**Kick-off: bench power supply for gel electrophoresis**

Teaching and research labs want one programmable DC supply that runs up to four gel tanks at once for a set time, at constant voltage or constant current. We plan 4,000 a year.

**Output.** 5 to 250 V, 10 to 400 mA, at least 80 W. At least 6 mm along any surface between mains and output. After a stop, below 60 V within 5 s.

**Leads.** The tanks come with shrouded 4 mm plugs: pins 19 mm long, red and black 19.05 mm apart. The shroud slides over a 6.4 mm post and into an 8.4 mm hole. Plugging in takes up to 20 N.

**Mains.** 115 and 230 V, through an ordinary IEC 60320 C13 cord that pushes in with up to 50 N. The user must be able to change the 5 x 20 mm fuse without opening the case.

**On the bench.** Lying flat, no more than 220 mm wide, 320 mm deep and 100 mm high; no more than 1.5 kg; with 100 mm free behind. Labs stack these three high, which puts 30 N on the lowest. A single unit must also stand with its front tipped up by at least 7 degrees, and bear 30 N there.

**Use.** Operators wear wet gloves, so keys must work at under 5 N. Benches are wiped with water and ethanol. Buffer spilt on top must run off, not in. Apart from the lead sockets, no opening into the case may be wider than 4 mm. Rooms are at 0 to 40 °C, and runs at full power last for hours.

**Making.** We are an instrument maker with a small toolroom. Our moulds open in one straight line, without slides, and our presses emboss only metal.

The processor's program is a separate job.

**Design reasoning**

**1. What the brief means in loads and heat**

- A stack puts 30 N on the lowest top, or 7.5 N per foot.
- Tipped up, one front support may have to take the whole 30 N.
- A cord pushes forward on the back with 50 N; a lead pushes back on its socket with 20 N.
- I rate the output at 2 to 300 V, 4 to 500 mA and 90 W, to leave a margin. At about 82% efficiency that leaves 20 W of heat inside.

**2. Converting 90 W within 1.5 kg**

A 50 Hz transformer for 80 W weighs over 1 kg, which leaves too little for the rest. A flyback converter at 66 kHz needs a 120 g transformer on an ETD39 core. With 0.73 mH and a 2.0 A peak it handles ½ × 0.00073 × 2.0² × 66,000 = 96 W. Full output draws 110 W, so either 14 W of the loss falls ahead of the transformer, which has to be worked out, or the peak must rise to 2.15 A, for 111 W. A selector makes the rectifier a doubler at 115 V, so the converter sees about 320 V on either mains.

The main board, 148 x 209 mm, keeps mains parts at the rear and the output beyond a planned 8 mm barrier. Bleed resistors empty the output, so no discharge relay is needed.

**3. A light case that opens without slides**

A 200 x 290 x 77 mm box in 1 mm steel has 0.19 m² of skin and weighs 1.5 kg, the whole allowance. The same skin in 2.4 mm ABS weighs about 0.5 kg. I choose flame-retardant ABS.

Two shells open up and down. The socket wells must be pulled forwards, so the front is a panel of its own, trapped by tongues behind both shells' rims. Side bands with the same tongues close the sides. They are symmetrical about mid-height, so one mould serves left and right.

The rear wall is split at the seam. Every rear opening is then half in each shell and needs no slide. Four 2.9 mm screws from below close the case, leaving the top unbroken.

**4. Getting 20 W out with no hole in the top**

Sealed and in the middle of a stack, only the 0.075 m² of sides would cool: 20 / (0.075 × 5) = 53 K. Vents in the top would let buffer in. So a 50 mm fan blows out at the rear, through nine slots 2.6 mm wide, and air enters through fourteen 3.5 x 18 mm slots in the floor near the front.

Each intake slot meets a roof 4.4 mm up and opens sideways into a walled cell. The side openings total about 465 mm²: (4.4 − 2.4) × 18 × 14, less what the curved floor takes from the outermost. An estimated 1.4 l/s would warm by some 12 K. In a stack, 4.5 mm stays open between the units at the front.

The MOSFET's 3 W goes into a finned aluminium sink with about 10,000 mm² of surface: about 30 K at 10 W/m²K, to be tested.

**5. Four tanks, eight sockets**

Four pairs lie in parallel. Each socket is a nickel-plated brass tube with a nylon sleeve moulded on. The sleeve ends 3 mm beyond the brass and 2.2 mm below the panel's face.

Pressing the sleeves into ABS would depend on plastic that creeps. Instead, a hexagonal foot sits in a pocket and resists the nut's torque. The nut clamps a brass link on the contact's own shoulder, so the current path is metal throughout. Four links each join two sockets of one pole.

**6. Mains parts on an earthed plate**

Neither half of the rear wall has a whole window for a snap-in part to grip. A 2 mm galvanised steel plate has, and it takes the earth stud and fan as well. It drops into ribs in the lower shell, and the upper shell's ribs close over it.

The cord's 50 N falls between ribs 42 mm apart: 50 × 42 / 4 = 525 N mm. The 31.5 mm of plate left beside the inlet's window has 21 mm³ of section, so the stress is 25 MPa. One lower rib takes up to 18 N at the tip of its 24 mm jaw: 18 × 24 / 17 mm³ is also 25 MPa, over half of what ABS stands.

**7. Keys for wet gloves**

Separate key caps would leave gaps. One closed polyester film covers six 1.6 N switches. It spans a relief unglued and gives at about 5 N/mm. Over 0.45 mm that adds 2.3 N, so a press takes about 3.9 N. A polycarbonate window is bonded behind the film's cut-out, 4 mm all round.

**8. Flat in a stack, tipped up alone**

A fixed wedge for 7 degrees would add 190 × tan 7° = 23 mm to an 86 mm case, and could not be stacked level. So two legs fold under the front. Open, they stand 25 degrees past square to the floor and lift the front 29 mm over 190 mm: 8.6 degrees.

Weight presses each leg against its foot block. With all 30 N on one leg, its 29 x 3 mm neck sees about 13 MPa. A leaf cut in the shell's floor rides on the leg's cam and holds both positions.

The top has a recess 4.5 mm deep for the next unit's feet.

**9. Making 4,000 a year**

- Shells, panel, bands, legs, foot blocks: two-plate injection moulds, with no undercuts.
- Contacts: turned from 4.8 mm bar. Sleeves: moulded on them.
- Links: progressive die, then tinned.
- Rear plate: laser-cut, stud holes reamed.
- Heat sink: extruded, sawn, drilled and tapped.
- Overlay: formed warm, since our presses emboss only metal, then routed. Window: die-cut.
- Boards: etched, drilled and soldered.
- Bought: transformer, MOSFET, inlet with fuse drawer, selector, rocker switch, fan, display, key switches, lamp, fuse, insulating pad, earth lug, spacers, rubber feet and fasteners.

**10. Assembly**

1. Lay the legs in place under the lower shell, screw on the foot blocks, stick on the feet.
2. Build the main board with transformer and sink; screw it to its eight bosses.
3. Fit studs, earth lug, fan and mains parts to the rear plate; drop it into its ribs.
4. Fit sockets, links, control board, window and overlay to the front panel; drop it in.
5. Plug in the harnesses, add the side bands, lower the upper shell and drive four screws. Push in the drawer with its fuse.
6. Test insulation and earth; burn in.

**11. Check against the brief**

| Target | Verdict |
|---|---|
| 250 V, 400 mA, 80 W | rated 300 V, 500 mA, 90 W; to be tested once the peak current is settled, and timed runs at constant voltage or current once the processor has its program |
| Below 60 V in 5 s | estimated 3.6 s; to be tested |
| 6 mm, mains to output | 8 mm planned on the board; board and wiring to be tested |
| Tank leads, 20 N | bore 4 mm, 19 deep, sleeve 6.4 in an 8.4 well, pairs at 19.05: met. 20 N gives about 3 MPa where the sleeve grips the contact; the panel to be tested |
| 115/230 V, C13 cord at 50 N, fuse from outside | fittings met; about 25 MPa in the plate and in its ribs at 50 N, to be tested, as are both voltages |
| 220 x 320 x 100 mm | met: 200 x 291 x 86, legs folded. Of the 100 mm behind, the fuse drawer needs 20; the cord's bend and the fan's outflow to be tried there |
| 1.5 kg | met: 1.2 kg |
| Three high, 30 N | about 5 MPa in the top, taking a 50 mm strip; to be tested |
| Tipped 7 degrees, 30 N | 8.6 degrees, met; load to be tested |
| Keys under 5 N | about 3.9 N; to be tested |
| Openings up to 4 mm | met: 3.5 mm at most |
| Spills, wiping, 40 °C at full power | spills not met until the lower rim and the joints between bands and panel are sealed and the upper rim has a drip edge at the rear; then all three to be tested |

Weak spots I accept or must watch:

- A thin wire pushed in at a slant can pass an intake roof, or go between the fan's blades toward the heat sink on the mains side. The slots stop fingers, not wires; this needs a test pin. IEC 61010-1 uses one of 4 mm, and our widest slot is 3.5 mm, so I add no mesh, which would cost cooling air.
- The lower shell's rim stands outside the tongues of bands and panel, so a heavy spill running down the case can creep in at that joint. It can also enter where the bands butt against the panel, as nothing lies behind those upright joints. A soft seal must close the rim and the upright joints; the room it needs, whether four case screws press it enough along the rim, and what presses it in the upright joints, have to be worked out.
- The upper rim overhangs the rear wall by only 0.6 mm, so a spill over the back can cling to the wall and enter the fan's slots, the seam or the gaps round the mains parts. That rim needs a drip edge.
- The recess holds a stacked unit fore and aft; sideways only the rubber feet do.
- The open legs stand on bare ABS, and the leaf stays bent by 0.15 mm.
- The rear wall thickens from 1.7 mm at the seam to about 4 mm under the rim, and may show sink marks.
- If the selector is left at 115 V on 230 V mains, the doubler gives about 650 V, and protection on the board is meant to blow the fuse. Its parts must be chosen to suit the 2 A fuse, and proved in that wrong setting, before release.
- Into 10 ohm or less, the current is expected to ripple by over 10%.

The model below still lacks the seal and the drip edge. That holds up its release: I won't pass the case until it has kept out a spill and the test pin.

design.py (build123d, millimetres) builds the pieces and their assembly, and ends with product, the parts list, where each made piece names the folder of its shop programs. Its other words: bodies: what moves as one, the first standing still; joins: how the copies of a body hold; joints: a tree, each at 0 in the pose drawn; holds_by: the pair that keeps a setting, or hand, or load; lifted: off the floor for this move; stops: copies that meet at the end of a range; followers: pushed along until they touch; springs: their two ends; cables: drawn only; order: each copy with the way it comes from, and how far; show: about six seconds of the product at work; comes_out: pulls right out; limbs: a latch, tab or flap that bends as part of its piece; carries: the load of its use; yearly: how many are made in a year; spec: the ratings, loads, sizes and flows of such a product. Part 1 of 2:

FILE: design.py
"""Programmable electrophoresis power supply, 2 to 300 V, 4 to 500 mA, 90 W. The rear faces -y."""
import math
from functools import cache

from build123d import *


# Case. Its pieces have their origin in the middle of the seam, and their heights count from there
WIDTH, DEPTH, SEAM = 200, 290, 47.5
REAR_R, FRONT_R, BAY, BAY_DEPTH = 22, 28, 41, 3
EDGE, RIM, CROWN_FLAT, CROWN_R = 28.5, 10, 48, 105
RIM_DRAFT, RIM_R, GAP = 4, 1.5, 0.1
WALL, WAIST_WALL, DRAFT = 2.4, 1.7, 0.6
RIB, RIB_L, BAND_RIBS, BAY_RIB = 1.1, 10, (-85, -25, 35, 88, 113.5), 18
RIB_LAP, NOSE = 8, (2, 4)  # the ribs reach past the thin tongues, and their sloping noses lead the walls in
TOP = EDGE + RIM
RECESS_Y, RECESS_DEPTH, RECESS_R = (-126, 91), 4.5, 7
WAIST, WAIST_LEAN, WAIST_END = 2.8, 4.5, -112
VENT_X, VENT_D, VENT_SLOTS, VENT_PITCH, VENT_W = -35, 51.5, 9, 5.8, 2.6
INLET_X, SELECTOR_X, ROCKER_X = 17.5, 43.5, 63
WINDOWS = [(INLET_X, 27.5, 31.5, 2.5), (SELECTOR_X, 11.5, 21.5, 0.5), (ROCKER_X, 11.5, 20.5, 0.5)]
INTAKE_Y, INTAKE_SLOTS, INTAKE_PITCH, INTAKE = 110, 14, 9.5, (3.5, 18)
HOOD, BAFFLE, SHUT_OFF = 4.4, 12, 3  # depths of the slots' roofs and of the walls round them, draft where steel meets steel
POSTS, POST_JOINT, POST_FLOOR, POST_CUP = [(x, y) for y in (-100, 100) for x in (-86, 86)], 15, 2.5, 2.5
BOSS_D, PILOT, CLEAR, HEAD_ROOM = 5.8, 2.2, 3.2, 6.4  # for 2.9 thread-forming screws
POST_PILOT, BOARD_PILOT, BLOCK_PILOT = 12.5, 9, 7.5  # depths

# Dark belt: two side bands and the front panel
BELT_FRONT, BELT_SIDE, BELT_HOLLOW = 1, 1.4, 1
TONGUE_OUT, TONGUE_IN, TONGUE_H, TONGUE_BEVEL = 2.6, 3.8, 3, 0.6
BAND_FRONT, BAND_REAR, NOTCH_Y, NOTCH_R = 119.5, -122.5, -114.5, 15.5
FACE = DEPTH / 2 - BELT_FRONT
BAY_FACE, BAY_BACK = FACE - BAY_DEPTH, DEPTH / 2 - BAY_DEPTH - TONGUE_IN

# 4 mm shrouded sockets, with 19 of brass bore behind the sleeve's lip, pairs at 19.05
JACK_X, JACK_PITCH, JACK_ROWS = 63.5, 19.05, 17.5
JACK_COLUMNS = [s * JACK_X + k * JACK_PITCH / 2 for s in (1, -1) for k in (1, -1)]  # minus, plus, minus, plus
JACKS = [(x, z * JACK_ROWS / 2) for x in JACK_COLUMNS for z in (1, -1)]
WELL_D, WELL_MOUTH, SLEEVE_D, SLEEVE_TIP, SLEEVE_MOUTH, TAPER = 8.4, 11, 6.4, 5.5, 5, 0.5
BORE, BORE_MOUTH, BORE_DEPTH, BORE_RUN_OUT, TUBE_D = 4, 4.4, 19, 0.5, 4.8
HEX_FLATS, HEX_H, LOCK_D, LOCK_Z = 7, 4, 3.8, 2  # the sleeve's foot, and the groove that it is moulded into
SLEEVE_LIP, SLEEVE_SUNK = 3, 2.2  # the well's cone centres a plug before it meets the sleeve
TUBE_L, WELL_FLOOR = HEX_H + BORE_DEPTH, 2
NECK = WELL_FLOOR  # the nut clamps the link on the brass neck, so creep in the plastic can't loosen it
TAIL_D, TAIL, TAIL_PITCH, TAIL_CHAMFER, RELIEF_D, RELIEF = 3, 7, 0.5, 0.4, 2.3, 1.3
WELL_DEPTH = TUBE_L + SLEEVE_LIP + SLEEVE_SUNK
WELL_BACK = FACE - WELL_DEPTH - WELL_FLOOR
LINK_W, LINK_T, LINK_BEVEL, BEND_AT, BEND_R = 8, 0.8, 0.9, 13.75, 0.8
TAB_W, TAB_L, TAB_HOLE, TAB_HOLE_AT = 4.8, 7, 1.4, 3.2  # 4.8 x 0.8 quick-connect tab, IEC 61210
WASHER_D, WASHER_T = 7, 0.5  # M3 wave washer, pressed flat

# Display and keys
OVERLAY, FILM, FILM_R = (79.5, 54.5), 0.3, 1.5
KEY_PITCH, KEY_Z, KEY_D, KEY_RISE = 12.6, -14.3, 9.4, 0.4
KEY_GAP, KEY_TRAVEL, STEM_HOLE = 0.2, 0.25, 5
KEY_RELIEF, KEY_RELIEF_DEPTH = (75, 15), 1  # the film spans it unglued, and so gives way at about 5 N/mm
KEYS = [((2.5 - k) * KEY_PITCH, KEY_Z) for k in range(6)]  # up, down, mode, constant, start, stop
LAMP, LAMP_D, LAMP_HOLE, LAMP_GAP = (-2 * KEY_PITCH, -9.6), 3, 3.6, 0.5  # it shines through an unprinted blister of the closed film
PILLOWS = [(KEY_D, KEYS), (LAMP_D, [LAMP])]
LCD_Z, LCD_VIEW, LCD_FRAME = 9.2, (56, 16.5), (59.5, 19.5)
PANE, PANE_T, PANE_R = (67.5, 27.5), 1, 2
LCD_BOARD, LCD_BEZEL, PCB = (80, 36), (69, 26, 8), 1.6  # 122 x 32 module
LCD_HOLES = [(x * 37.5, LCD_Z + z * 15.5) for x in (-1, 1) for z in (-1, 1)]
LCD_PINS = [((k - 9.5) * 2.54, LCD_Z + 15.5) for k in range(20)]
FILM_Y, SWITCH_H = BAY_FACE - FILM, 16
CONTROL_Y, CONTROL_BOARD = FILM_Y + KEY_RISE - KEY_GAP - SWITCH_H, (94, 57)
SPACER_D, SPACER, LCD_CLEAR = 5, 3, 2.7  # the display rides on the control board, 0.7 clear of the panel
LCD_Y = CONTROL_Y + SPACER + PCB
CONTROL_HOLES = [(-43.5, 20), (43.5, 20), (-36, -24), (0, -24), (36, -24)]
SWITCH_PINS = [(x * 3.25, z * 2.25) for z in (1, -1) for x in (-1, 1)]
LAMP_PINS = [(-1.27, 0), (1.27, 0)]
CONTROL_RIBBON, LCD_DRILL, LAMP_DRILL = (29, 1), 1, 0.9

# Folding legs and feet
LEG_X, LEG_Y, LEG_Z, LEG_OPEN = 56.5, 66, 5.8, 115
LEG_L, LEG_W, LEG_T, LEG_NECK, LEG_TIP, LEG_SHOULDER, LEG_KNEE, LEG_SWEEP = 37.5, 36, 3, 29, 16, 7.5, 15, 23
AXLE_D, CAM_W, CAM_R = 5, 12, 3.8
CAM_FLATS = [(0, 2.7), (LEG_OPEN + 20, 2.85)]  # the leaf is unstrained when folded, bent 0.15 when open and 1.1 in between
PAD, PAD_Z, LEAF_ROOT, LEAF_TIP, LEAF_W, LEAF_SLOT = (42, 34), 8.5, 19, -0.7, 18, 1.2  # root and tip lie so far ahead of the axle
LEAF_LEAD, LEAD_ANGLE = 1.2, 35  # the cam's nose lifts the leaf by this bevel, and so can't lock on its tip
BLOCK_W, BLOCK_Y, BLOCK_Z = 38, (-5, 20), 2
AXLE_L, BLOCK_POCKETS, BLOCK_SCREWS = 37, [(6.6, (35, 2.2)), (12, (15, 10)), (17.4, (35, 2.2))], (-14, 14)
LUG_X, LUG_Y, LUG = 16.9, -4.7, (4.2, 4)  # lugs on the shell take the open leg's thrust from its axle
FOOT_D, FOOT_H, FOOT_AHEAD, REAR_FOOT_Y = 12, 3, 12, -104
BLOCK_HOLES = [(x + k, LEG_Y + FOOT_AHEAD) for x in (LEG_X, -LEG_X) for k in BLOCK_SCREWS]

# Rear plate with the mains parts and the fan
PLATE_Y, PLATE_T, PLATE_X, PLATE_H, PLATE_SEAT = -137.6, 2, (-68, 76), 31.5, 29.5
PLATE_RIBS, PLATE_NOTCH, PLATE_R, BEZEL = (-62.5, -7.5, 34.6, 72.5), (2, 3.2), 1, 2.5  # the notches flare from root to mouth
LOWER_GRIP, UPPER_GRIP = 24, 10  # the lower slots hold the plate upright, for the upper ones to find it
INLET_CUT, SELECTOR_CUT, ROCKER_CUT = (27.5, 31.5), (11, 24), (12.9, 19.4)
FAN, FAN_T, FAN_BORE, FAN_HUB, FAN_HOLES = 50, 10, 48, 24, [(x, z) for x in (-20, 20) for z in (-20, 20)]
FAN_CUT = 45  # leaves the clinch studs their 5.6 to the edge
EARTH, RING_T, RING_L = (-4, 12), 0.8, 14.5
INLET_PINS = [(-7, 2.5, 0), (7, 2.5, 0), (0, 6.5, 3)]  # IEC 60320 C14, seen from outside: live left, neutral right, earth above
INLET_NOSE, INLET_FACE = (26.6, 30.6), 5  # flush with the rear wall, so that a cord's grip bottoms on the inlet
INLET_DEPTH, INLET_SOCKET, PIN_TIP, PIN_L = 14.5, 17, 0.5, 24
DRAWER, DRAWER_Z, DRAWER_TRAVEL, FUSE_AT = (23.5, 8), -10, 20, 12
SELECTOR_TABS, SELECTOR_DEPTH, SLIDER_L, SELECTOR_TRAVEL = [(0, 5), (0, -5)], 12, 18, 5
ROCKER_TABS, ROCKER_DEPTH, ROCKER_SWING = [(0, 4), (0, -4)], 13, 26
PLATE_WINDOWS = [(INLET_X, INLET_CUT), (SELECTOR_X, SELECTOR_CUT), (ROCKER_X, ROCKER_CUT)]
STUD_HOLES = [(EARTH, 4), *[((VENT_X + x, z), 3) for x, z in FAN_HOLES]]

# Inside the mains switch: the rocker's sprung plunger runs over a see-saw blade. Depths count from the rocker's pivot
ROCKER_R, CHAMBER, CHAMBER_DEPTH = 8, (9.4, 13), 11.5
GUIDE_D, GUIDE_BORE, GUIDE_L, SPRING_SEAT = 4.8, 3.2, 8, 2
PLUNGER_D, PLUNGER_L, PLUNGER_TRAVEL = 3.1, 5.5, 1
SPRING_WIRE, SPRING_D, SPRING_FREE, SPRING_COILS = 0.4, 3, 10, 8.5
BLADE_L, BLADE_T, BLADE_TILT, FULCRUM, EAR, EAR_NOTCH = 10, 0.5, 12, 9.5, 0.8, 1.2

# Main board
MAIN_X, MAIN_Y, MAIN_Z, BOARD_R = 74, (-108, 101), 22.5, 2
MAIN_HOLES = [(x, y) for y in (-88, 30, 95) for x in (-68, 68)] + [(-16, -12), (-16, 39)]  # two carry the transformer
TRANSFORMER, COIL_DRILL, FET_DRILL = (-20, 14), 1.3, 1.5
COIL_PINS = [((k - 3.5) * 5.08, y) for y in (-15.24, 15.24) for k in range(8)]  # ETD39 former
SINK, SINK_L, SINK_H, SINK_W, SINK_BASE, SINK_FIN, SINK_FINS = (-38, -55), 50, 36, 20, 4.5, 2.2, 4
SINK_HOLES, SINK_HEEL = [(-12, -18), (-12, 18)], (3, 6)  # the heel is cut back, 4.6 from the MOSFET's pads
FET_Y, FET_HOLE, FET_T, FET_PAD = 10, 23, 5, 0.3  # TO-247
FET_PINS = [(FET_PAD + 2.4, FET_Y + k * 5.45) for k in (-1, 0, 1)]
MAINS_PLUG, SELECTOR_PLUG, SELECTOR_PEG, EARTH_PLUG = (48, -101), (27, -83), [(0, -8.58)], (68, -30)
FAN_PLUG, RIBBON_PLUG, OUTPUT_PLUGS = (14, 30), (48, 86), [(-4, 88), (-24, 88)]
MAINS_PITCH, SELECTOR_PITCH, OUTPUT_PITCH = 7.92, 8.28, 7.62  # three kinds of plug, none of which fits another's header

BASE = (Align.CENTER, Align.CENTER, Align.MIN)
HUNG = (Align.CENTER, Align.CENTER, Align.MAX)


def tan(degrees):
    return math.tan(math.radians(degrees))


def cos(degrees):
    return math.cos(math.radians(degrees))


def edge_at(x):
    """Height of a rim's edge above the seam."""
    return EDGE - CROWN_R + math.sqrt(CROWN_R**2 - max(abs(x) - CROWN_FLAT, 0) ** 2)


SIDE_EDGE = edge_at(WIDTH / 2)
PLUNGER_BACK = (FULCRUM * cos(BLADE_TILT) - BLADE_T - PLUNGER_D / 2) / cos(ROCKER_SWING / 2 + BLADE_TILT) + PLUNGER_D / 2 - PLUNGER_L


def drafted(sketch, start, end, angle):
    """The sketch drawn along z from start to end, narrowing on its way by the angle."""
    plane = Plane((0, 0, start), z_dir=(0, 0, end - start))
    with BuildPart() as prism:
        extrude(Pos(Z=start) * sketch, abs(end - start), dir=plane.z_dir)
        draft(prism.faces().filter_by(Axis.Z, reverse=True), plane, angle)
    return prism.part


def peg(d, start, end, angle=DRAFT):
    """A boss or cored hole, d across at start and wider toward end."""
    with BuildPart(Plane((0, 0, start), z_dir=(0, 0, end - start))) as cone:
        Cone(d / 2, d / 2 + abs(end - start) * tan(angle), abs(end - start), align=BASE)
    return cone.part


def outline(side, end, inset):
    """The case's plan, drawn in at the sides and ends, with corners and bay to suit the inset."""
    x, y, bay = WIDTH / 2 - side, DEPTH / 2 - end, BAY + 0.4 * inset
    with BuildSketch() as plan:
        Rectangle(2 * x, 2 * y)
        fillet(plan.vertices().group_by(Axis.Y)[0], REAR_R - inset)
        fillet(plan.vertices().group_by(Axis.Y)[-1], FRONT_R - inset)
        Polygon((-bay, y - BAY_DEPTH), (bay, y - BAY_DEPTH), (bay + BAY_DEPTH, y), (-bay - BAY_DEPTH, y), align=None, mode=Mode.SUBTRACT)
    return plan.sketch


@cache
def barrel(height):
    """The crowned section of the case, so much beyond the rims' edges, along the whole depth."""
    reach = WIDTH / 2 + 6
    with BuildPart() as body:
        with BuildSketch(Plane.XZ):
            with BuildLine():
                flat = Line((0, EDGE + height), (CROWN_FLAT, EDGE + height))
                arc = TangentArc(flat @ 1, (reach, edge_at(reach) + height), tangent=(1, 0))
                Polyline(arc @ 1, (reach, 0), (0, 0), flat @ 0)
            make_face()
            mirror(about=Plane.YZ)
            mirror(about=Plane.XZ)
        extrude(amount=DEPTH, both=True)
    return body.part


@cache
def dome(inset):
    """Half the case as a solid, so much under its skin."""
    angle = 1 if inset else RIM_DRAFT
    with BuildPart() as body:
        add(drafted(outline(inset - SIDE_EDGE * tan(angle), inset - EDGE * tan(angle), inset), GAP, TOP + 1, angle))
        add(barrel(RIM - inset), mode=Mode.INTERSECT)
        walls = body.faces().filter_by(lambda face: abs(face.normal_at().Z) < 0.2)
        fillet(walls.edges().filter_by(lambda edge: edge.bounding_box().min.Z > SIDE_EDGE), 1 if inset else RIM_R)
    return body.part


@cache
def lid(inset):
    """The upper half, with the recess that takes the feet of a second unit."""
    with BuildPart() as body:
        add(dome(inset))
        with BuildSketch(Plane.YZ):
            with Locations((sum(RECESS_Y) / 2, TOP - RECESS_DEPTH - inset)):
                RectangleRounded(RECESS_Y[1] - RECESS_Y[0] + 2 * inset, 30, RECESS_R + inset, align=(Align.CENTER, Align.MIN))
        extrude(amount=WIDTH, both=True, mode=Mode.SUBTRACT)
    return body.part


@cache
def hull(inset):
    """The lower half, upside down, with the pads for the foot blocks and rear feet."""
    with BuildPart() as body:
        add(dome(inset))
        with Locations(*[(x, LEG_Y + sum(BLOCK_Y) / 2) for x in (-LEG_X, LEG_X)]):
            add(drafted(pad_plan(inset), SEAM - PAD_Z - inset, EDGE, -5))
        with Locations(*[(x, REAR_FOOT_Y) for x in (-LEG_X, LEG_X)]):
            add(peg(FOOT_D + 3 - 2 * inset, SEAM - BLOCK_Z - inset, EDGE, 10))
    return body.part


def rounded(size, radius=0):
    with BuildSketch() as plan:
        RectangleRounded(*size, radius) if radius else Rectangle(*size)
    return plan.sketch


def hexagon(flats):
    with BuildSketch() as plan:
        RegularPolygon(flats / 2, 6, major_radius=False)
    return plan.sketch


def pad_plan(inset):
    return rounded([side - 2 * inset for side in PAD], 4 - inset)


def nosed(rib, z):
    """Slopes the end that a rib has at z, on its side toward y = 0."""
    end = rib.faces().filter_by(Plane.XY).filter_by_position(Axis.Z, z - GAP, z + GAP)[0]
    return rib.chamfer(*NOSE, [end.edges().filter_by(Axis.X).sort_by_distance((0, 0, z))[0]], end)


def wall_rib(start):
    """From start up to the cap, behind a wall whose back is at y = 0."""
    return drafted(Pos(0, -RIB_L / 2 - 3 * GAP) * rounded((RIB, RIB_L)), start, TOP, -DRAFT)


def plate_rib(grip):
    """A funnelled slot for the rear plate. Its rear jaw runs the wall's whole height, as a side of the fan's duct."""
    with BuildPart() as rib:
        add(drafted(Pos(0, 2) * rounded((RIB, RIB_L + 3)), GAP, TOP, -DRAFT))
        add(drafted(rounded((4, PLATE_T + 2 * GAP)), PLATE_SEAT, 0, -DRAFT), mode=Mode.SUBTRACT)
        Box(4, RIB_L, PLATE_SEAT - grip, align=(Align.CENTER, Align.MIN, Align.MIN), mode=Mode.SUBTRACT)
    return nosed(nosed(rib.part, GAP), PLATE_SEAT - grip)


def half_shell(solid, grip):
    """What both shells share, open side down: cap, rim, half the rear wall and the locating ribs."""
    rear = drafted(Pos(0, WAIST_END - 30) * rounded((WIDTH + 20, 60)), 0, TOP + 8, -1)
    with BuildPart() as under_rim:
        add(rear)
        add(drafted(outline(WAIST, WAIST, WAIST), 0, TOP, -WAIST_LEAN), mode=Mode.INTERSECT)
    with BuildPart() as behind_wall:
        add(rear)
        add(drafted(outline(*[WAIST + WAIST_WALL] * 3), 0, TOP + 8, DRAFT), mode=Mode.SUBTRACT)
    with BuildPart() as ribs:
        for edge, places in ((SIDE_EDGE, [Pos(s * (WIDTH / 2 - TONGUE_IN), y) * Rot(Z=-90 * s) for s in (-1, 1) for y in BAND_RIBS]),
                             (edge_at(JACK_X), [Pos(s * JACK_X, BAY_BACK + BAY_DEPTH) for s in (-1, 1)])):
            with Locations(*places):
                add(nosed(wall_rib(edge - RIB_LAP), edge - RIB_LAP))
        with Locations((-BAY_RIB, BAY_BACK), (BAY_RIB, BAY_BACK)):
            add(wall_rib(EDGE))
        with Locations((0, PLATE_Y + PLATE_T / 2)):
            with Locations(*[(x, 0) for x in PLATE_RIBS]):
                add(plate_rib(grip))
            add(drafted(Pos(VENT_X, 0) * rounded((PLATE_RIBS[1] - PLATE_RIBS[0], RIB)), PLATE_H + 3 * GAP, TOP, -DRAFT))  # closes the duct at the plate's edge
        add(barrel(RIM - WALL / 2), mode=Mode.INTERSECT)
    with BuildPart() as shell:
        add(solid(0))
        add(barrel(0) - under_rim.part, mode=Mode.SUBTRACT)
        add(solid(WALL) - behind_wall.part, mode=Mode.SUBTRACT)
        with BuildSketch(Plane.XZ.offset(DEPTH / 2 + 1)):
            with Locations((VENT_X, 0)):
                with GridLocations(VENT_PITCH, 0, VENT_SLOTS, 1):
                    Trapezoid(VENT_W, VENT_D / 2 + 1, 90 - DRAFT, align=(Align.CENTER, Align.MIN))
                Circle(VENT_D / 2, mode=Mode.INTERSECT)
            for x, w, h, r in WINDOWS:
                with Locations((x, 0)):
                    add(window(w, h, r))
        extrude(amount=-8, mode=Mode.SUBTRACT)
        add(ribs)
    return shell.part


def window(w, h, r):
    with BuildSketch() as half:
        Trapezoid(w, h / 2, 90 - DRAFT, align=(Align.CENTER, Align.MIN))
        fillet(half.vertices().group_by(Axis.Y)[-1], r)
    return half.sketch


def make_upper_shell():
    with BuildPart() as posts:
        with Locations(*POSTS):
            add(peg(BOSS_D, POST_JOINT, TOP))
            add(peg(PILOT, POST_JOINT + POST_PILOT, POST_JOINT), mode=Mode.SUBTRACT)
        add(barrel(RIM - WALL / 2), mode=Mode.INTERSECT)
    with BuildPart() as shell:
        add(half_shell(lid, UPPER_GRIP))
        add(posts)
    return shell.part


def intake_slots():
    with BuildPart() as slots:
        with Locations((0, INTAKE_Y)), GridLocations(INTAKE_PITCH, 0, INTAKE_SLOTS, 1):
            add(drafted(rounded(INTAKE), TOP, TOP - HOOD, SHUT_OFF))
    return slots.part


def baffle():
    """Each intake slot opens sideways, under a roof, into a cell of its own."""
    cell, roof = INTAKE_PITCH - RIB, INTAKE[0] - 0.45
    with BuildPart() as cells:
        with Locations(((cell - INTAKE[0]) / 2, INTAKE_Y)):
            add(drafted(rounded((INTAKE_SLOTS * INTAKE_PITCH + RIB, INTAKE[1] + 2 * RIB)), TOP - BAFFLE, TOP, -DRAFT))
            with GridLocations(INTAKE_PITCH, 0, INTAKE_SLOTS, 1):
                add(drafted(rounded((cell, INTAKE[1])), TOP - BAFFLE, TOP - HOOD - RIB, DRAFT), mode=Mode.SUBTRACT)
                add(drafted(Pos(roof / 2, 0) * rounded((cell - roof, INTAKE[1])), TOP - BAFFLE, TOP, DRAFT), mode=Mode.SUBTRACT)
    return cells.part


def make_lower_shell():
    pad, leaves = SEAM - PAD_Z, [(x, LEG_Y + LEAF_TIP) for x in (-LEG_X, LEG_X)]
    with BuildPart() as posts:
        add(baffle())
        with Locations(*POSTS):
            add(peg(HEAD_ROOM + 3, -POST_JOINT - POST_CUP, TOP))
            add(peg(BOSS_D + 0.3, -POST_JOINT, -POST_JOINT - POST_CUP, 15), mode=Mode.SUBTRACT)  # centres the upper post
        with Locations(*MAIN_HOLES):
            add(peg(BOSS_D, SEAM - MAIN_Z, TOP))
            add(peg(PILOT, SEAM - MAIN_Z + BOARD_PILOT, SEAM - MAIN_Z), mode=Mode.SUBTRACT)
        add(barrel(RIM - WALL / 2), mode=Mode.INTERSECT)
    with BuildPart() as shell:  # built upside down
        add(half_shell(hull, LOWER_GRIP))
        add(posts)
        add(intake_slots(), mode=Mode.SUBTRACT)
        with Locations(*POSTS):
            add(peg(HEAD_ROOM, POST_FLOOR - POST_JOINT, TOP), mode=Mode.SUBTRACT)
            Cylinder(CLEAR / 2, 2 * TOP, mode=Mode.SUBTRACT)
        with Locations(*BLOCK_HOLES):
            add(peg(BOSS_D, pad - BLOCK_PILOT - 1.5, pad - 1))
            add(peg(PILOT, pad - BLOCK_PILOT, pad), mode=Mode.SUBTRACT)
        with Locations(*[(x + s * LUG_X, LEG_Y + LUG_Y) for x in (-LEG_X, LEG_X) for s in (-1, 1)]):
            add(drafted(rounded(LUG), pad, SEAM - LEG_Z + AXLE_D / 2, DRAFT))
        with Locations(*[(x, REAR_FOOT_Y, SEAM - FOOT_H) for x in (-LEG_X, LEG_X)]):
            Cylinder(FOOT_D / 2 + 0.2, 1, align=BASE, mode=Mode.SUBTRACT)
        with BuildSketch(Plane.XY.offset(pad - 4)), Locations(*leaves):  # the leaves that ride on the legs' cams
            with Locations((0, -LEAF_SLOT)):
                Rectangle(LEAF_W + 2 * LEAF_SLOT, LEAF_ROOT - LEAF_TIP + LEAF_SLOT, align=(Align.CENTER, Align.MIN))
            Rectangle(LEAF_W, LEAF_ROOT - LEAF_TIP, align=(Align.CENTER, Align.MIN), mode=Mode.SUBTRACT)
        extrude(amount=5, mode=Mode.SUBTRACT)
        with BuildSketch(*[Plane.YZ.offset(x) for x, y in leaves]), Locations((LEG_Y + LEAF_TIP, pad)):
            Polygon((0, 0), (0, -LEAF_LEAD * tan(LEAD_ANGLE)), (LEAF_LEAD, 0), align=None)
        extrude(amount=LEAF_W / 2, both=True, mode=Mode.SUBTRACT)
        with Locations(*[(x, y, SEAM - LEG_Z - CAM_R - GAP) for x, y in leaves]):  # room for the cam's nose behind the leaf's tip
            Box(CAM_W + 1, CAM_R, CAM_R, align=(Align.CENTER, Align.MAX, Align.MIN), mode=Mode.SUBTRACT)
        mirror(about=Plane.XY, mode=Mode.REPLACE)
    return shell.part


@cache
def belt():
    """The dark belt as a solid: hollow-faced at the sides, with a tongue behind each rim."""
    with BuildPart() as tongues:
        extrude(outline(*[TONGUE_OUT] * 3), TOP, both=True)
        add(barrel(TONGUE_H), mode=Mode.INTERSECT)
    with BuildPart() as body:
        loft([Pos(Z=z) * outline(BELT_SIDE - BELT_HOLLOW * (z / SIDE_EDGE) ** 2, BELT_FRONT, BELT_FRONT) for z in (-EDGE, 0, EDGE)])
        add(barrel(-GAP), mode=Mode.INTERSECT)
        add(tongues)
    return body.part


def lap(over):
    """The room that the shells' rear wall takes under the end of a band."""
    wall, lean = WIDTH / 2 - WAIST + over, TOP * tan(WAIST_LEAN)
    with BuildPart() as room:
        with BuildSketch(Plane.XZ.offset(-WAIST_END - 0.6)):
            Polygon((0, -TOP), (wall + lean, -TOP), (wall, 0), (wall + lean, TOP), (0, TOP), align=None)
        extrude(amount=40)
    return room.part


def make_side_band():
    with BuildPart() as band:
        add(belt())
        with Locations((WIDTH / 2 - TONGUE_IN, BAND_REAR)):
            Box(10, BAND_FRONT - GAP - BAND_REAR, 2 * TOP, align=(Align.MIN, Align.MIN, Align.CENTER), mode=Mode.INTERSECT)
        tips = band.edges().filter_by(Axis.Y).filter_by(lambda edge: abs(edge.center().Z) > SIDE_EDGE + TONGUE_H)
        chamfer(tips.group_by(Axis.X)[-1], TONGUE_BEVEL)
        add(lap(GAP / 2), mode=Mode.SUBTRACT)
        with BuildSketch(Plane.YZ):
            with Locations((NOTCH_Y - NOTCH_R, 0)):
                Circle(NOTCH_R)
        extrude(amount=WIDTH, mode=Mode.SUBTRACT)
    return band.part


def make_front_panel():
    with BuildPart() as room:
        extrude(outline(*[TONGUE_IN] * 3), TOP, both=True)
        with Locations(Plane.XZ):
            for places, d, y in ((JACKS, WELL_D + 3, WELL_BACK), (CONTROL_HOLES, BOSS_D, CONTROL_Y)):
                with Locations(*places):
                    add(peg(d, -y, -FACE), mode=Mode.SUBTRACT)
    with BuildPart() as panel:
        add(belt())
        split(bisect_by=Plane.XZ.offset(-BAND_FRONT - GAP), keep=Keep.BOTTOM)
        add(room, mode=Mode.SUBTRACT)
        with Locations(Plane.XZ):
            with Locations(*JACKS):
                add(peg(WELL_D + 3, -WELL_BACK, -BAND_FRONT - 1))  # the wells' floors lie behind the panel's ends
                add(peg(WELL_D, WELL_DEPTH - HEX_H - FACE, -FACE - 1), mode=Mode.SUBTRACT)
                add(drafted(hexagon(HEX_FLATS + 2 * GAP), WELL_DEPTH - HEX_H - FACE, WELL_DEPTH - FACE, 1), mode=Mode.SUBTRACT)
                add(peg(WELL_D, (WELL_MOUTH - WELL_D) / 2 / tan(30) - FACE, -FACE - 1, 30), mode=Mode.SUBTRACT)
                Cylinder(TUBE_D / 2 + GAP, DEPTH, mode=Mode.SUBTRACT)
            with Locations(*CONTROL_HOLES):
                add(peg(PILOT, -BAY_BACK, -CONTROL_Y), mode=Mode.SUBTRACT)
        with BuildSketch(Plane.XZ.offset(-FILM_Y)):
            RectangleRounded(OVERLAY[0] + 0.4, OVERLAY[1] + 0.4, FILM_R)
        extrude(amount=-1, mode=Mode.SUBTRACT)
        with BuildSketch(Plane.XZ.offset(-FILM_Y)), Locations((0, LCD_Z)):
            RectangleRounded(PANE[0] + 0.4, PANE[1] + 0.4, PANE_R)
        extrude(amount=PANE_T, mode=Mode.SUBTRACT)
        with BuildSketch(Plane.XZ.offset(-FILM_Y)), Locations((0, KEY_Z)):
            RectangleRounded(*KEY_RELIEF, 2)
        extrude(amount=KEY_RELIEF_DEPTH, mode=Mode.SUBTRACT)
        with BuildSketch(Plane.XZ.offset(-FILM_Y)):
            with Locations((0, LCD_Z)):
                RectangleRounded(*LCD_VIEW, 1.5)
            with Locations(*KEYS):
                Circle(STEM_HOLE / 2)
            with Locations(LAMP):
                Circle(LAMP_HOLE / 2)
        extrude(amount=4, mode=Mode.SUBTRACT)
    return panel.part


def overlay_plan():
    with BuildSketch() as plan:
        RectangleRounded(*OVERLAY, FILM_R)
        with Locations((0, LCD_Z)):
            RectangleRounded(*LCD_FRAME, PANE_R, mode=Mode.SUBTRACT)
    return plan.sketch


def make_overlay():
    """Polyester film with six pillow keys and the lamp's blister; its back is at z = 0 and they rise to -z."""
    with BuildPart() as film:
        extrude(overlay_plan(), -FILM)
        for z, mode in ((-FILM, Mode.ADD), (0, Mode.SUBTRACT)):
            for d, places in PILLOWS:
                with Locations(*places):
                    add(peg(d, z - KEY_RISE, z, 45), mode=mode)
    return film.part


def make_window():
    with BuildPart() as pane:
        extrude(rounded(PANE, PANE_R), PANE_T)
    return pane.part


def tube():
    """The contact's outside; its neck begins at z = 0 and the M3 tail points down."""
    # A knurl above the groove keeps it from turning in the sleeve; it is drawn plain
    with BuildPart() as pin:
        with Locations((0, 0, -TAIL)):
            Cylinder(TAIL_D / 2, TAIL, align=BASE)
        chamfer(pin.edges().sort_by(Axis.Z)[0], TAIL_CHAMFER)
        with Locations((0, 0, -NECK)):
            Cylinder(TUBE_D / 2, NECK + TUBE_L, align=BASE)
        for d, z in ((RELIEF_D, -NECK), (LOCK_D, LOCK_Z)):
            with BuildSketch(Plane.XY.offset(z)):
                Circle(TUBE_D)
                Circle(d / 2, mode=Mode.SUBTRACT)
            extrude(amount=-RELIEF, mode=Mode.SUBTRACT)
    return pin.part


def make_contact():
    """Rigid 4 mm socket with a countersunk mouth."""
    floor, lead_in = TUBE_L - BORE_DEPTH - BORE_RUN_OUT, (BORE_MOUTH - BORE) / 2
    with BuildPart() as contact:
        add(tube())
        with BuildSketch(Plane.XZ):
            Polygon((0, floor - BORE / 2 / tan(70)), (BORE / 2, floor), (BORE / 2, TUBE_L - lead_in), (BORE_MOUTH / 2, TUBE_L), (0, TUBE_L), align=None)
        revolve(axis=Axis.Z, mode=Mode.SUBTRACT)
    return contact.part


def make_sleeve():
    """Moulded on the contact: a finger stays 3 mm from the metal, and the plug's shroud slides over it. The foot takes the nut's torque."""
    length = TUBE_L + SLEEVE_LIP
    with BuildPart() as sleeve:
        add(drafted(hexagon(HEX_FLATS), HEX_H, 0, 1))
        add(peg(SLEEVE_D, HEX_H, length, -TAPER))
        add(peg(SLEEVE_TIP, length, 0, 20), mode=Mode.INTERSECT)
        add(tube(), mode=Mode.SUBTRACT)
        with Locations((0, 0, TUBE_L)):
            Cone(BORE_MOUTH / 2, SLEEVE_MOUTH / 2, SLEEVE_LIP, align=BASE, mode=Mode.SUBTRACT)
    return sleeve.part


def link_edge():
    """One edge of the link, from its foot to the tab's root."""
    side, tab, foot, root = LINK_W / 2, TAB_W / 2, -(JACK_ROWS + LINK_W) / 2, BEND_AT - LINK_T
    return [(side - LINK_BEVEL, foot), (side, foot + LINK_BEVEL), (side, root - side + tab), (tab, root)]


def make_link():
    """Joins two sockets; its tab is bent to the rear, clear of well and nut, so that a receptacle goes fully on."""
    edge = link_edge() + [(TAB_W / 2, BEND_AT)]
    with BuildPart() as link:
        with BuildSketch():
            Polygon(*edge, *[(-x, y) for x, y in reversed(edge)], align=None)
            with GridLocations(0, JACK_ROWS, 1, 2):
                Circle(CLEAR / 2, mode=Mode.SUBTRACT)
        extrude(amount=LINK_T)
        revolve(link.faces().sort_by(Axis.Y)[-1], Axis((0, BEND_AT, LINK_T + BEND_R), (1, 0, 0)), 90)
        extrude(link.faces().sort_by(Axis.Z)[-1], TAB_L)
        chamfer(link.edges().filter_by(Axis.Y).group_by(Axis.Z)[-1], LINK_BEVEL)
        with Locations(Plane.XZ * Pos(0, LINK_T + BEND_R + TAB_L - TAB_HOLE_AT)):
            Hole(TAB_HOLE / 2)
    return link.part


def make_left_leg():
    """Folded, about its axle. The cam has a flat for folded, and a ramp on which the leaf's tip holds the leg open."""
    half, neck = LEG_W / 2, LEG_NECK / 2
    with BuildPart() as leg:
        with BuildSketch() as plan:
            with BuildLine():
                Polyline((half - LEG_TIP, -LEG_L), (half, -LEG_L), (half, -LEG_SHOULDER - 1), (neck, -LEG_SHOULDER), (neck, 0), (-neck, 0), (-neck, -LEG_SHOULDER), (-half, -LEG_SHOULDER - 1), (-half, -LEG_KNEE))
                RadiusArc((-half, -LEG_KNEE), (half - LEG_TIP, -LEG_L), LEG_SWEEP)
            make_face()
            fillet(plan.vertices().filter_by(lambda corner: abs(corner.X) > neck or corner.Y < -LEG_KNEE), 1)
        extrude(amount=LEG_T / 2, both=True)
        Cylinder(AXLE_D / 2, AXLE_L, rotation=(0, 90, 0))
        with BuildSketch(Plane.YZ):
            Circle(CAM_R)
            for turn, height in CAM_FLATS:
                with Locations(Rot(Z=-turn) * Pos(0, height)):
                    Rectangle(10, 10, align=(Align.CENTER, Align.MIN), mode=Mode.SUBTRACT)
            Rectangle(10, 10, align=(Align.MIN, Align.CENTER), mode=Mode.INTERSECT)
            with Locations((0, -AXLE_D / 2)):
                Rectangle(10, 10, align=(Align.CENTER, Align.MAX), mode=Mode.SUBTRACT)
        extrude(amount=CAM_W / 2, both=True)
    return leg.part


def make_right_leg():
    return mirror(make_left_leg(), Plane.YZ)


def bearing():
    """The seat in which the axle turns; the shell closes it above and behind. The play is all above, so a folded leg doesn't droop."""
    r, top = AXLE_D / 2 + GAP, PAD_Z - LEG_Z - GAP
    with BuildPart() as groove:
        with BuildSketch(Plane.YZ * Pos(0, GAP)):
            Circle(r)
            Polygon((-10, -r), (0, -r), (r, 0), (r + 0.05, top), (-10, top), align=None)
        extrude(amount=BLOCK_W, both=True)
    return groove.part


def block_pockets(grow=0):
    with BuildPart() as pockets:
        for y, size in BLOCK_POCKETS:
            add(drafted(Pos(0, y) * rounded([side + 2 * grow for side in size], 1), PAD_Z - LEG_Z, BLOCK_Z - LEG_Z + POST_FLOOR - grow, 1))
    return pockets.part


def make_foot_block():
    """About the leg's axle. It traps the axle's ends, stops the open leg and carries a rubber foot."""
    top, bottom, slot = PAD_Z - LEG_Z, BLOCK_Z - LEG_Z, LEG_NECK + 0.5
    with BuildPart() as stop:
        with Locations(Rot(LEG_OPEN, 0, 0) * Pos(Z=-LEG_T / 2)):
            Box(slot, 30, LEG_T, align=BASE)
        split(bisect_by=Plane.XY, keep=Keep.BOTTOM)
    with BuildPart() as block:
        add(drafted(Pos(0, sum(BLOCK_Y) / 2) * rounded((BLOCK_W, BLOCK_Y[1] - BLOCK_Y[0]), 1.5), top, bottom, 1))
        add(drafted(Pos(0, AXLE_D / 2 + 0.3 - 5) * rounded((slot, 10)), top, bottom, -1), mode=Mode.SUBTRACT)
        add(drafted(rounded((CAM_W + 1, 2 * CAM_R + 0.8)), top, bottom, -1), mode=Mode.SUBTRACT)
        add([stop.part, bearing(), block_pockets()], mode=Mode.SUBTRACT)
        with Locations((0, FOOT_AHEAD)):
            with Locations((0, 0, FOOT_H - LEG_Z)):
                Cylinder(FOOT_D / 2 + 0.2, 1, align=HUNG, mode=Mode.SUBTRACT)
            with Locations(*[(x, 0) for x in BLOCK_SCREWS]):
                add(peg(HEAD_ROOM, top - POST_FLOOR, bottom), mode=Mode.SUBTRACT)
                Cylinder(CLEAR / 2, 10, mode=Mode.SUBTRACT)
    return block.part


def notch():
    root, mouth = [width / 2 for width in PLATE_NOTCH]
    return [(-mouth, PLATE_H), (-root, PLATE_SEAT), (root, PLATE_SEAT), (mouth, PLATE_H)]


def make_rear_plate():
    """Its outer face is at z = 0."""
    with BuildPart() as plate:
        with BuildSketch():
            with Locations((sum(PLATE_X) / 2, 0)):
                RectangleRounded(PLATE_X[1] - PLATE_X[0], 2 * PLATE_H, PLATE_R)
            with Locations(*[Pos(x, 0) * Rot(Z=turn) for x in PLATE_RIBS for turn in (0, 180)]):
                Polygon(*notch(), align=None, mode=Mode.SUBTRACT)
            for x, size in PLATE_WINDOWS:
                with Locations((x, 0)):
                    Rectangle(*size, mode=Mode.SUBTRACT)
            for place, d in [((VENT_X, 0), FAN_CUT), *STUD_HOLES]:
                with Locations(place):
                    Circle(d / 2, mode=Mode.SUBTRACT)
        extrude(amount=-PLATE_T)
    return plate.part


def sink_corners():
    """The extruded section in x and z: a spine with a foot and fins."""
    pitch = (SINK_H - SINK_BASE) / SINK_FINS
    corners = [(0, SINK_H), (0, SINK_HEEL[1]), (-SINK_HEEL[0], 0), (-SINK_W, 0), (-SINK_W, SINK_BASE)]
    for k in range(SINK_FINS):
        low, high = SINK_BASE + k * pitch, SINK_BASE + (k + 1) * pitch
        corners += [(-SINK_BASE, low), (-SINK_BASE, high - SINK_FIN), (-SINK_W, high - SINK_FIN), (-SINK_W, high)]
    return corners


def make_heat_sink():
    with BuildPart() as sink:
        with BuildSketch(Plane.XZ):
            Polygon(*reversed(sink_corners()), align=None)
        extrude(amount=SINK_L / 2, both=True)
        with Locations(*SINK_HOLES):
            Cylinder(1.5, SINK_BASE, align=BASE, mode=Mode.SUBTRACT)
        with Locations(Plane.YZ * Pos(FET_Y, FET_HOLE)):
            Cylinder(1.5, SINK_BASE, align=HUNG, mode=Mode.SUBTRACT)
    return sink.part


def shifted(places, by):
    return [(x + by[0], y + by[1]) for x, y in places]


def board(plan, holes):
    with BuildPart() as bare:
        with BuildSketch():
            add(plan)
            for d, places in holes:
                with Locations(*places):
                    Circle(d / 2, mode=Mode.SUBTRACT)
        extrude(amount=PCB)
    return bare.part


def make_main_board():
    plan = Pos(0, sum(MAIN_Y) / 2) * rounded((2 * MAIN_X, MAIN_Y[1] - MAIN_Y[0]), BOARD_R)
    clear = MAIN_HOLES + shifted(SINK_HOLES, SINK) + shifted(SELECTOR_PEG, SELECTOR_PLUG)
    return board(plan, [(CLEAR, clear), (COIL_DRILL, shifted(COIL_PINS, TRANSFORMER)), (FET_DRILL, shifted(FET_PINS, SINK))])


def make_control_board():
    """Its parts face the rear; keys, lamp and display stand on its underside."""
    keys = [pin for key in KEYS for pin in shifted(SWITCH_PINS, key)]
    return board(rounded(CONTROL_BOARD, BOARD_R), [(CLEAR, CONTROL_HOLES), (LCD_CLEAR, LCD_HOLES), (1.1, keys), (LCD_DRILL, LCD_PINS), (LAMP_DRILL, shifted(LAMP_PINS, LAMP))])


# Bought parts. Those on the rear plate have its outer face at z = 0
def snap_in(bezel, cut, depth):
    """A body with a bezel in front of the plate and a barb behind it at each end."""
    with BuildPart() as body:
        extrude(rounded(bezel, 1), BEZEL)
        Box(cut[0] - 0.2, cut[1] - 0.2, depth, align=HUNG)
        with BuildSketch(Plane.YZ):
            Polygon((0, -PLATE_T), (0, -7), (cut[1] / 2 - 0.1, -7), (cut[1] / 2 + 0.5, -PLATE_T), align=None)
            mirror(about=Plane.YZ)
        extrude(amount=3, both=True)
    return body.part


def tabs(places, z):
    """4.8 x 0.8 quick-connect tabs."""
    with BuildPart() as part:
        with Locations(*[(x, y, z) for x, y in places]):
            Box(TAB_W, LINK_T, TAB_L, align=HUNG)
    return part.part


def make_inlet():
    """IEC 60320 C14 with a fuse drawer below the socket."""
    with BuildPart() as inlet:
        add(snap_in((30, 34), INLET_CUT, INLET_DEPTH))
        extrude(rounded(INLET_NOSE, 2.3), INLET_FACE)
        with BuildSketch(Plane.XY.offset(INLET_FACE)) as mouth:
            with Locations((0, 4.5)):
                Rectangle(24.5, 16.5)
            chamfer(mouth.vertices().group_by(Axis.Y)[-1], 4.5)
            fillet(mouth.vertices().group_by(Axis.Y)[0], 2.5)
            with Locations((0, DRAWER_Z)):
                Rectangle(DRAWER[0] + 0.2, DRAWER[1] + 0.2)
        extrude(amount=-INLET_SOCKET, mode=Mode.SUBTRACT)
        with Locations((0, DRAWER_Z + DRAWER[1] / 2, INLET_FACE)):
            Box(7, 4, 3, align=HUNG, mode=Mode.SUBTRACT)  # slot for a screwdriver
        with Locations(*[(x, y) for x, y, ahead in INLET_PINS]):
            Box(2, 4, 60, mode=Mode.SUBTRACT)
    return inlet.part


def make_inlet_pin():
    with BuildPart() as pin:
        Box(2, 4, PIN_L, align=HUNG)
        chamfer(pin.edges().group_by(Axis.Z)[-1], 0.6)
    return pin.part


def make_fuse_drawer():
    with BuildPart() as drawer:
        Box(*DRAWER, INLET_SOCKET, align=HUNG)
        with Locations((0, 0, -FUSE_AT)):
            Cylinder(2.58, 20.4, rotation=(0, 90, 0), mode=Mode.SUBTRACT)
            Box(20.4, 5, 5.16, align=(Align.CENTER, Align.MIN, Align.CENTER), mode=Mode.SUBTRACT)
        with Locations((0, DRAWER[1] / 2, -1.2)):
            Box(7, 3, 1.8, align=HUNG, mode=Mode.SUBTRACT)
    return drawer.part


def make_fuse():
    with BuildPart() as fuse:
        Cylinder(2.3, 20)
        with Locations((0, 0, -7.5), (0, 0, 7.5)):
            Cylinder(2.6, 5)
    return fuse.part


def make_selector():
    with BuildPart() as body:
        add(snap_in((13.5, 27), SELECTOR_CUT, SELECTOR_DEPTH))
        add(tabs(SELECTOR_TABS, -SELECTOR_DEPTH))
        with Locations((0, 0, BEZEL)):
            Box(6.4, 12.4, 2, align=HUNG, mode=Mode.SUBTRACT)
        with Locations((0, 0, BEZEL - 0.8)):
            Box(8.2, SLIDER_L + SELECTOR_TRAVEL, 1.7, align=HUNG, mode=Mode.SUBTRACT)
    return body.part


def make_selector_slider():
    with BuildPart() as slider:
        Box(8, SLIDER_L, 1.5, align=HUNG)
        Box(6, 5, 0.9, align=BASE)
        with Locations((0, 0, -0.6)):
            Box(6, 1.2, 2, align=BASE, mode=Mode.SUBTRACT)  # slot for a screwdriver
    return slider.part

def make_mains_switch():
    """The ledges at the chamber's mouth stop the rocker both ways."""
    with BuildPart() as body:
        add(snap_in((15, 21), ROCKER_CUT, ROCKER_DEPTH))
        with Locations((0, 0, BEZEL)):
            Box(CHAMBER[0], 2 * ROCKER_R + 0.4, BEZEL + ROCKER_R * math.sin(math.radians(ROCKER_SWING / 2)), align=HUNG, mode=Mode.SUBTRACT)
        Box(*CHAMBER, CHAMBER_DEPTH, align=HUNG, mode=Mode.SUBTRACT)
        add(tabs(ROCKER_TABS, -CHAMBER_DEPTH), mode=Mode.SUBTRACT)
        Cylinder(0.85, 10.6, rotation=(0, 90, 0), mode=Mode.SUBTRACT)
    return body.part


def make_rocker():
    """About its pivot, drawn half way. Its hollow stem guides the spring and the plunger."""
    with BuildPart() as rocker:
        with BuildSketch(Plane.YZ):
            with BuildLine():
                ThreePointArc((-6.4, 4.8), (0, 3.6), (6.4, 4.8))
                RadiusArc((6.4, 4.8), (ROCKER_R, 0), ROCKER_R)
                Polyline((ROCKER_R, 0), (0, -ROCKER_R * tan(ROCKER_SWING / 2)), (-ROCKER_R, 0))
                RadiusArc((-ROCKER_R, 0), (-6.4, 4.8), ROCKER_R)
            make_face()
        extrude(amount=4.5, both=True)
        Cylinder(0.8, 10.4, rotation=(0, 90, 0))
        Cylinder(GUIDE_D / 2, GUIDE_L, align=HUNG)
        with Locations((0, 0, SPRING_SEAT)):
            Cylinder(GUIDE_BORE / 2, SPRING_SEAT + GUIDE_L, align=HUNG, mode=Mode.SUBTRACT)
    return rocker.part


def make_rocker_plunger():
    """Its back is at z = 0, and its round nose slides on the greased blade."""
    with BuildPart() as plunger:
        Cylinder(PLUNGER_D / 2, PLUNGER_L - PLUNGER_D / 2, align=HUNG)
        with Locations((0, 0, PLUNGER_D / 2 - PLUNGER_L)):
            Sphere(PLUNGER_D / 2)
    return plunger.part


def make_rocker_spring():
    return make_ring(SPRING_D, SPRING_D - 2 * SPRING_WIRE, SPRING_SEAT + PLUNGER_BACK)


def make_contact_blade():
    """About its fulcrum, drawn level. It tips onto the fixed contact as the plunger passes the middle."""
    with BuildPart() as blade:
        with BuildSketch():
            Rectangle(TAB_W, BLADE_L)
            with GridLocations(TAB_W, 0, 2, 1):
                Rectangle(2 * (EAR + GAP), EAR_NOTCH, mode=Mode.SUBTRACT)
        extrude(amount=BLADE_T)
    return blade.part


def make_fixed_contact():
    """The outgoing tab, whose head slopes as the closed blade does."""
    # The silver tips on it and on the blade are drawn flush
    with BuildPart() as terminal:
        with Locations((*ROCKER_TABS[1], -FULCRUM)):
            Box(TAB_W, LINK_T, ROCKER_DEPTH + TAB_L - FULCRUM, align=HUNG)
        split(bisect_by=Plane(Pos(Z=-FULCRUM) * Rot(X=BLADE_TILT)), keep=Keep.BOTTOM)
    return terminal.part


def make_blade_cradle():
    """The incoming tab, on whose head the open blade rests, and the knife edge that feeds the blade, with an ear in each of its notches."""
    reach, high, half = ROCKER_TABS[0][1], CHAMBER_DEPTH - FULCRUM, LINK_T / 2
    tab = mirror(make_fixed_contact(), Plane.XZ)
    with BuildPart() as cradle:
        add(tab)
        with BuildSketch(Plane.YZ), Locations((0, -CHAMBER_DEPTH)):
            Polygon((-half, 0), (reach, 0), (reach, LINK_T), (half, LINK_T), (half, high - half), (0, high), (-half, high - half), align=None)
        extrude(amount=TAB_W / 2, both=True)
        with Locations((0, 0, -CHAMBER_DEPTH)), GridLocations(TAB_W - EAR, 0, 2, 1):
            Box(EAR, LINK_T, high + EAR, align=BASE)
    return cradle.part


def make_fan():
    with BuildPart() as frame:
        with BuildSketch():
            RectangleRounded(FAN, FAN, 4)
            Circle(FAN_BORE / 2, mode=Mode.SUBTRACT)
            with Locations(*FAN_HOLES):
                Circle(1.7, mode=Mode.SUBTRACT)
        extrude(amount=FAN_T)
        with BuildSketch():
            Circle(FAN_HUB / 2)
            with PolarLocations(0, 2, 45, 180):
                Rectangle(FAN_BORE + 2, 2.5)
        extrude(amount=1.5)
        Cylinder(2, FAN_T - 2, align=BASE)
    return frame.part


def make_fan_rotor():
    with BuildPart() as rotor:
        with Locations((0, 0, FAN_T / 2 + 0.7)):
            Cylinder(FAN_HUB / 2, FAN_T - 3)
            with PolarLocations(FAN_BORE / 2 - 7.5, 7):
                Box(12, 10, 0.8, rotation=(35, 0, 0))
        Cylinder(2.05, FAN_T - 2, align=BASE, mode=Mode.SUBTRACT)
    return rotor.part


def make_earth_lug():
    with BuildPart() as lug:
        with BuildSketch():
            Circle(4)
            Rectangle(4, 8, align=(Align.CENTER, Align.MAX))
            Circle(2.15, mode=Mode.SUBTRACT)
        extrude(amount=RING_T)
        with Locations((0, -RING_L, 2)):
            Cylinder(2, 7, rotation=(-90, 0, 0), align=BASE)
    return lug.part


def leads(places, d, start, end):
    with BuildPart() as part:
        with Locations(*[(x, y, start) for x, y in places]):
            Cylinder(d / 2, end - start, align=BASE)
    return part.part


def make_display():
    """Seen from behind like the control board; the front of its own board is at z = 0."""
    with BuildPart() as module:
        with Locations((0, LCD_Z)):
            Box(*LCD_BOARD, PCB, align=BASE)
            Box(*LCD_BEZEL, align=HUNG)
            with Locations((0, 0, -LCD_BEZEL[2])):
                Box(*LCD_FRAME, 2, align=BASE, mode=Mode.SUBTRACT)
        with Locations((0, LCD_PINS[0][1])):
            Box(2.54 * len(LCD_PINS), 2.5, PCB + 2.5, align=BASE)
        add(leads(LCD_PINS, 0.8, PCB, LCD_Y - CONTROL_Y + 2.6))
        with Locations(*LCD_HOLES):
            Hole(LCD_CLEAR / 2)
    return module.part


def make_display_glass():
    with BuildPart() as glass:
        Box(*LCD_FRAME, 2, align=BASE)
    return glass.part


def make_key_switch():
    with BuildPart() as switch:
        Box(6, 6, 3.6, align=HUNG)
        with Locations(*[(x * 0.95, y) for x, y in SWITCH_PINS]):
            Box(1, 0.7, 1.5, align=HUNG)
        add(leads(SWITCH_PINS, 0.7, 0, 3))
        with Locations((0, 0, -1)):
            Cylinder(1.8, 3, align=HUNG, mode=Mode.SUBTRACT)
    return switch.part


def make_key_stem():
    with BuildPart() as stem:
        with Locations((0, 0, -1 - KEY_TRAVEL)):
            Cylinder(1.75, SWITCH_H - 1 - KEY_TRAVEL, align=HUNG)
    return stem.part


def make_lamp():
    dome = 3.4
    base = CONTROL_Y - FILM_Y + LAMP_GAP + dome
    with BuildPart() as lamp:
        add(leads(LAMP_PINS, 0.6, base, 3))
        with Locations((0, 0, base)):
            Cylinder(1.9, 1, align=BASE)
            Cylinder(LAMP_D / 2, dome, align=HUNG)
        fillet(lamp.edges().sort_by(Axis.Z)[0], 1.2)
    return lamp.part


def make_transformer():
    with BuildPart() as coil:
        with Locations((0, 0, 20)):
            Box(39, 40, 12.5)
            Box(30, 29, 12.5, mode=Mode.SUBTRACT)
            Cylinder(13.5, 29, rotation=(90, 0, 0))
        with Locations(*[(0, y) for y in (-15.2, 15.2)]):
            Box(42, 6, 14, align=BASE)
        with Locations(*[(0, y, 5) for y in (-13.9, 13.9)]):
            Box(29, 1.2, 30, align=BASE)
        add(leads(COIL_PINS, 1, -3.5, 0))
    return coil.part


def make_mosfet():
    with BuildPart() as fet:
        with Locations((FET_PAD, FET_Y, FET_HOLE + 6)):
            Box(FET_T, 15.9, 21, align=(Align.MIN, Align.CENTER, Align.MAX))
        with Locations(Plane.YZ * Pos(FET_Y, FET_HOLE)):
            Hole(1.8)
        add(leads(FET_PINS, 1.2, -3.5, FET_HOLE - 15))
    return fet.part


def make_insulating_pad():
    with BuildPart() as pad:
        with BuildSketch(Plane.YZ), Locations((FET_Y, FET_HOLE)):
            with Locations((0, -4)):
                Rectangle(22, 28)
            Circle(1.6, mode=Mode.SUBTRACT)
        extrude(amount=FET_PAD)
    return pad.part


def make_foot():
    with BuildPart() as foot:
        Cylinder(FOOT_D / 2, FOOT_H, align=HUNG)
        fillet(foot.edges().sort_by(Axis.Z)[0], 1.5)
    return foot.part


def make_screw(d, length, head, high):
    with BuildPart() as screw:
        Cylinder(head / 2, high, align=BASE)
        fillet(screw.edges().sort_by(Axis.Z)[-1], high / 2)
        with Locations((0, 0, high)), PolarLocations(0, 2, 0, 180):
            Box(head / 2, d / 4, high / 2, align=HUNG, mode=Mode.SUBTRACT)
        Cylinder(d / 2, length, align=HUNG)
    return screw.part


def make_stud(d, length):
    # The clinch head lies flush in the plate and is left out
    with BuildPart() as stud:
        Cylinder(d / 2, length, align=BASE)
    return stud.part


def make_nut(d, flats, high):
    with BuildPart() as nut:
        with BuildSketch():
            add(hexagon(flats))
            Circle(d / 2, mode=Mode.SUBTRACT)
        extrude(amount=high)
    return nut.part


def make_ring(d, bore, high):
    with BuildPart() as ring:
        Cylinder(d / 2, high, align=BASE)
        Hole(bore / 2)
    return ring.part


def facing_rear(x, y, z):
    """A place at height z above the seam, whose own z points to the rear."""
    return Location((x, y, SEAM + z), (90, 0, 0))


def facing_front(x, y, z):
    return Location((x, y, SEAM + z), (-90, 0, 0))


def facing_down(x, y, z):
    return Location((x, y, z), (180, 0, 0))


SWITCH_AT = facing_rear(ROCKER_X, PLATE_Y, 0)
ROCKER_AT = SWITCH_AT * Rot(X=ROCKER_SWING / 2)

if __name__ == "__main__":
    case, main = Location((0, 0, SEAM)), Location((0, 0, MAIN_Z + PCB))
    sink, inlet = main * Pos(*SINK), facing_rear(INLET_X, PLATE_Y, 0)
    band, block, foot, nut, stud = make_side_band(), make_foot_block(), make_foot(), make_nut(3, 5.5, 2.4), make_stud(3, 18)
    contact, sleeve, link, switch, stem, pin = make_contact(), make_sleeve(), make_link(), make_key_switch(), make_key_stem(), make_inlet_pin()
    case_screw, screw, small_screw, sink_screw = make_screw(2.9, 13, 5.5, 2.4), make_screw(2.9, 9.5, 5.5, 2.4), make_screw(2.5, 10, 5, 2.1), make_screw(3, 6, 5.6, 2.4)
    washer, spacer, lock_nut, small_nut = make_ring(WASHER_D, CLEAR, WASHER_T), make_ring(SPACER_D, LCD_CLEAR, SPACER), make_nut(3, 5.5, 4), make_nut(2.5, 5, 2.75)
    assembly = Compound(children=[
        case * make_lower_shell(),  # Lower shell-1
        case * make_upper_shell(),  # Upper shell-1
        case * make_front_panel(),  # Front panel-1
        *[case * Rot(0, turn, 0) * band for turn in (0, 180)],  # Side band
        *[facing_down(x, y, SEAM + POST_JOINT - POST_FLOOR) * case_screw for x, y in POSTS],  # Case screw
        Location((LEG_X, LEG_Y, LEG_Z)) * make_left_leg(),  # Left leg-1
        Location((-LEG_X, LEG_Y, LEG_Z)) * make_right_leg(),  # Right leg-1
        *[Location((x, LEG_Y, LEG_Z)) * block for x in (LEG_X, -LEG_X)],  # Foot block
        *[facing_down(x, y, PAD_Z - POST_FLOOR) * screw for x, y in BLOCK_HOLES],  # Block screw
        *[Location((x, y, FOOT_H)) * foot for y in (LEG_Y + FOOT_AHEAD, REAR_FOOT_Y) for x in (LEG_X, -LEG_X)],  # Rubber foot
        *[facing_front(x, FACE - WELL_DEPTH, z) * contact for x, z in JACKS],  # Socket contact
        *[facing_front(x, FACE - WELL_DEPTH, z) * sleeve for x, z in JACKS],  # Socket sleeve
        *[facing_rear(x, WELL_BACK, 0) * link for x in JACK_COLUMNS],  # Socket link
        *[facing_rear(x, WELL_BACK - LINK_T, z) * washer for x, z in JACKS],  # Socket washer
        *[facing_rear(x, WELL_BACK - LINK_T - WASHER_T, z) * nut for x, z in JACKS],  # Socket nut
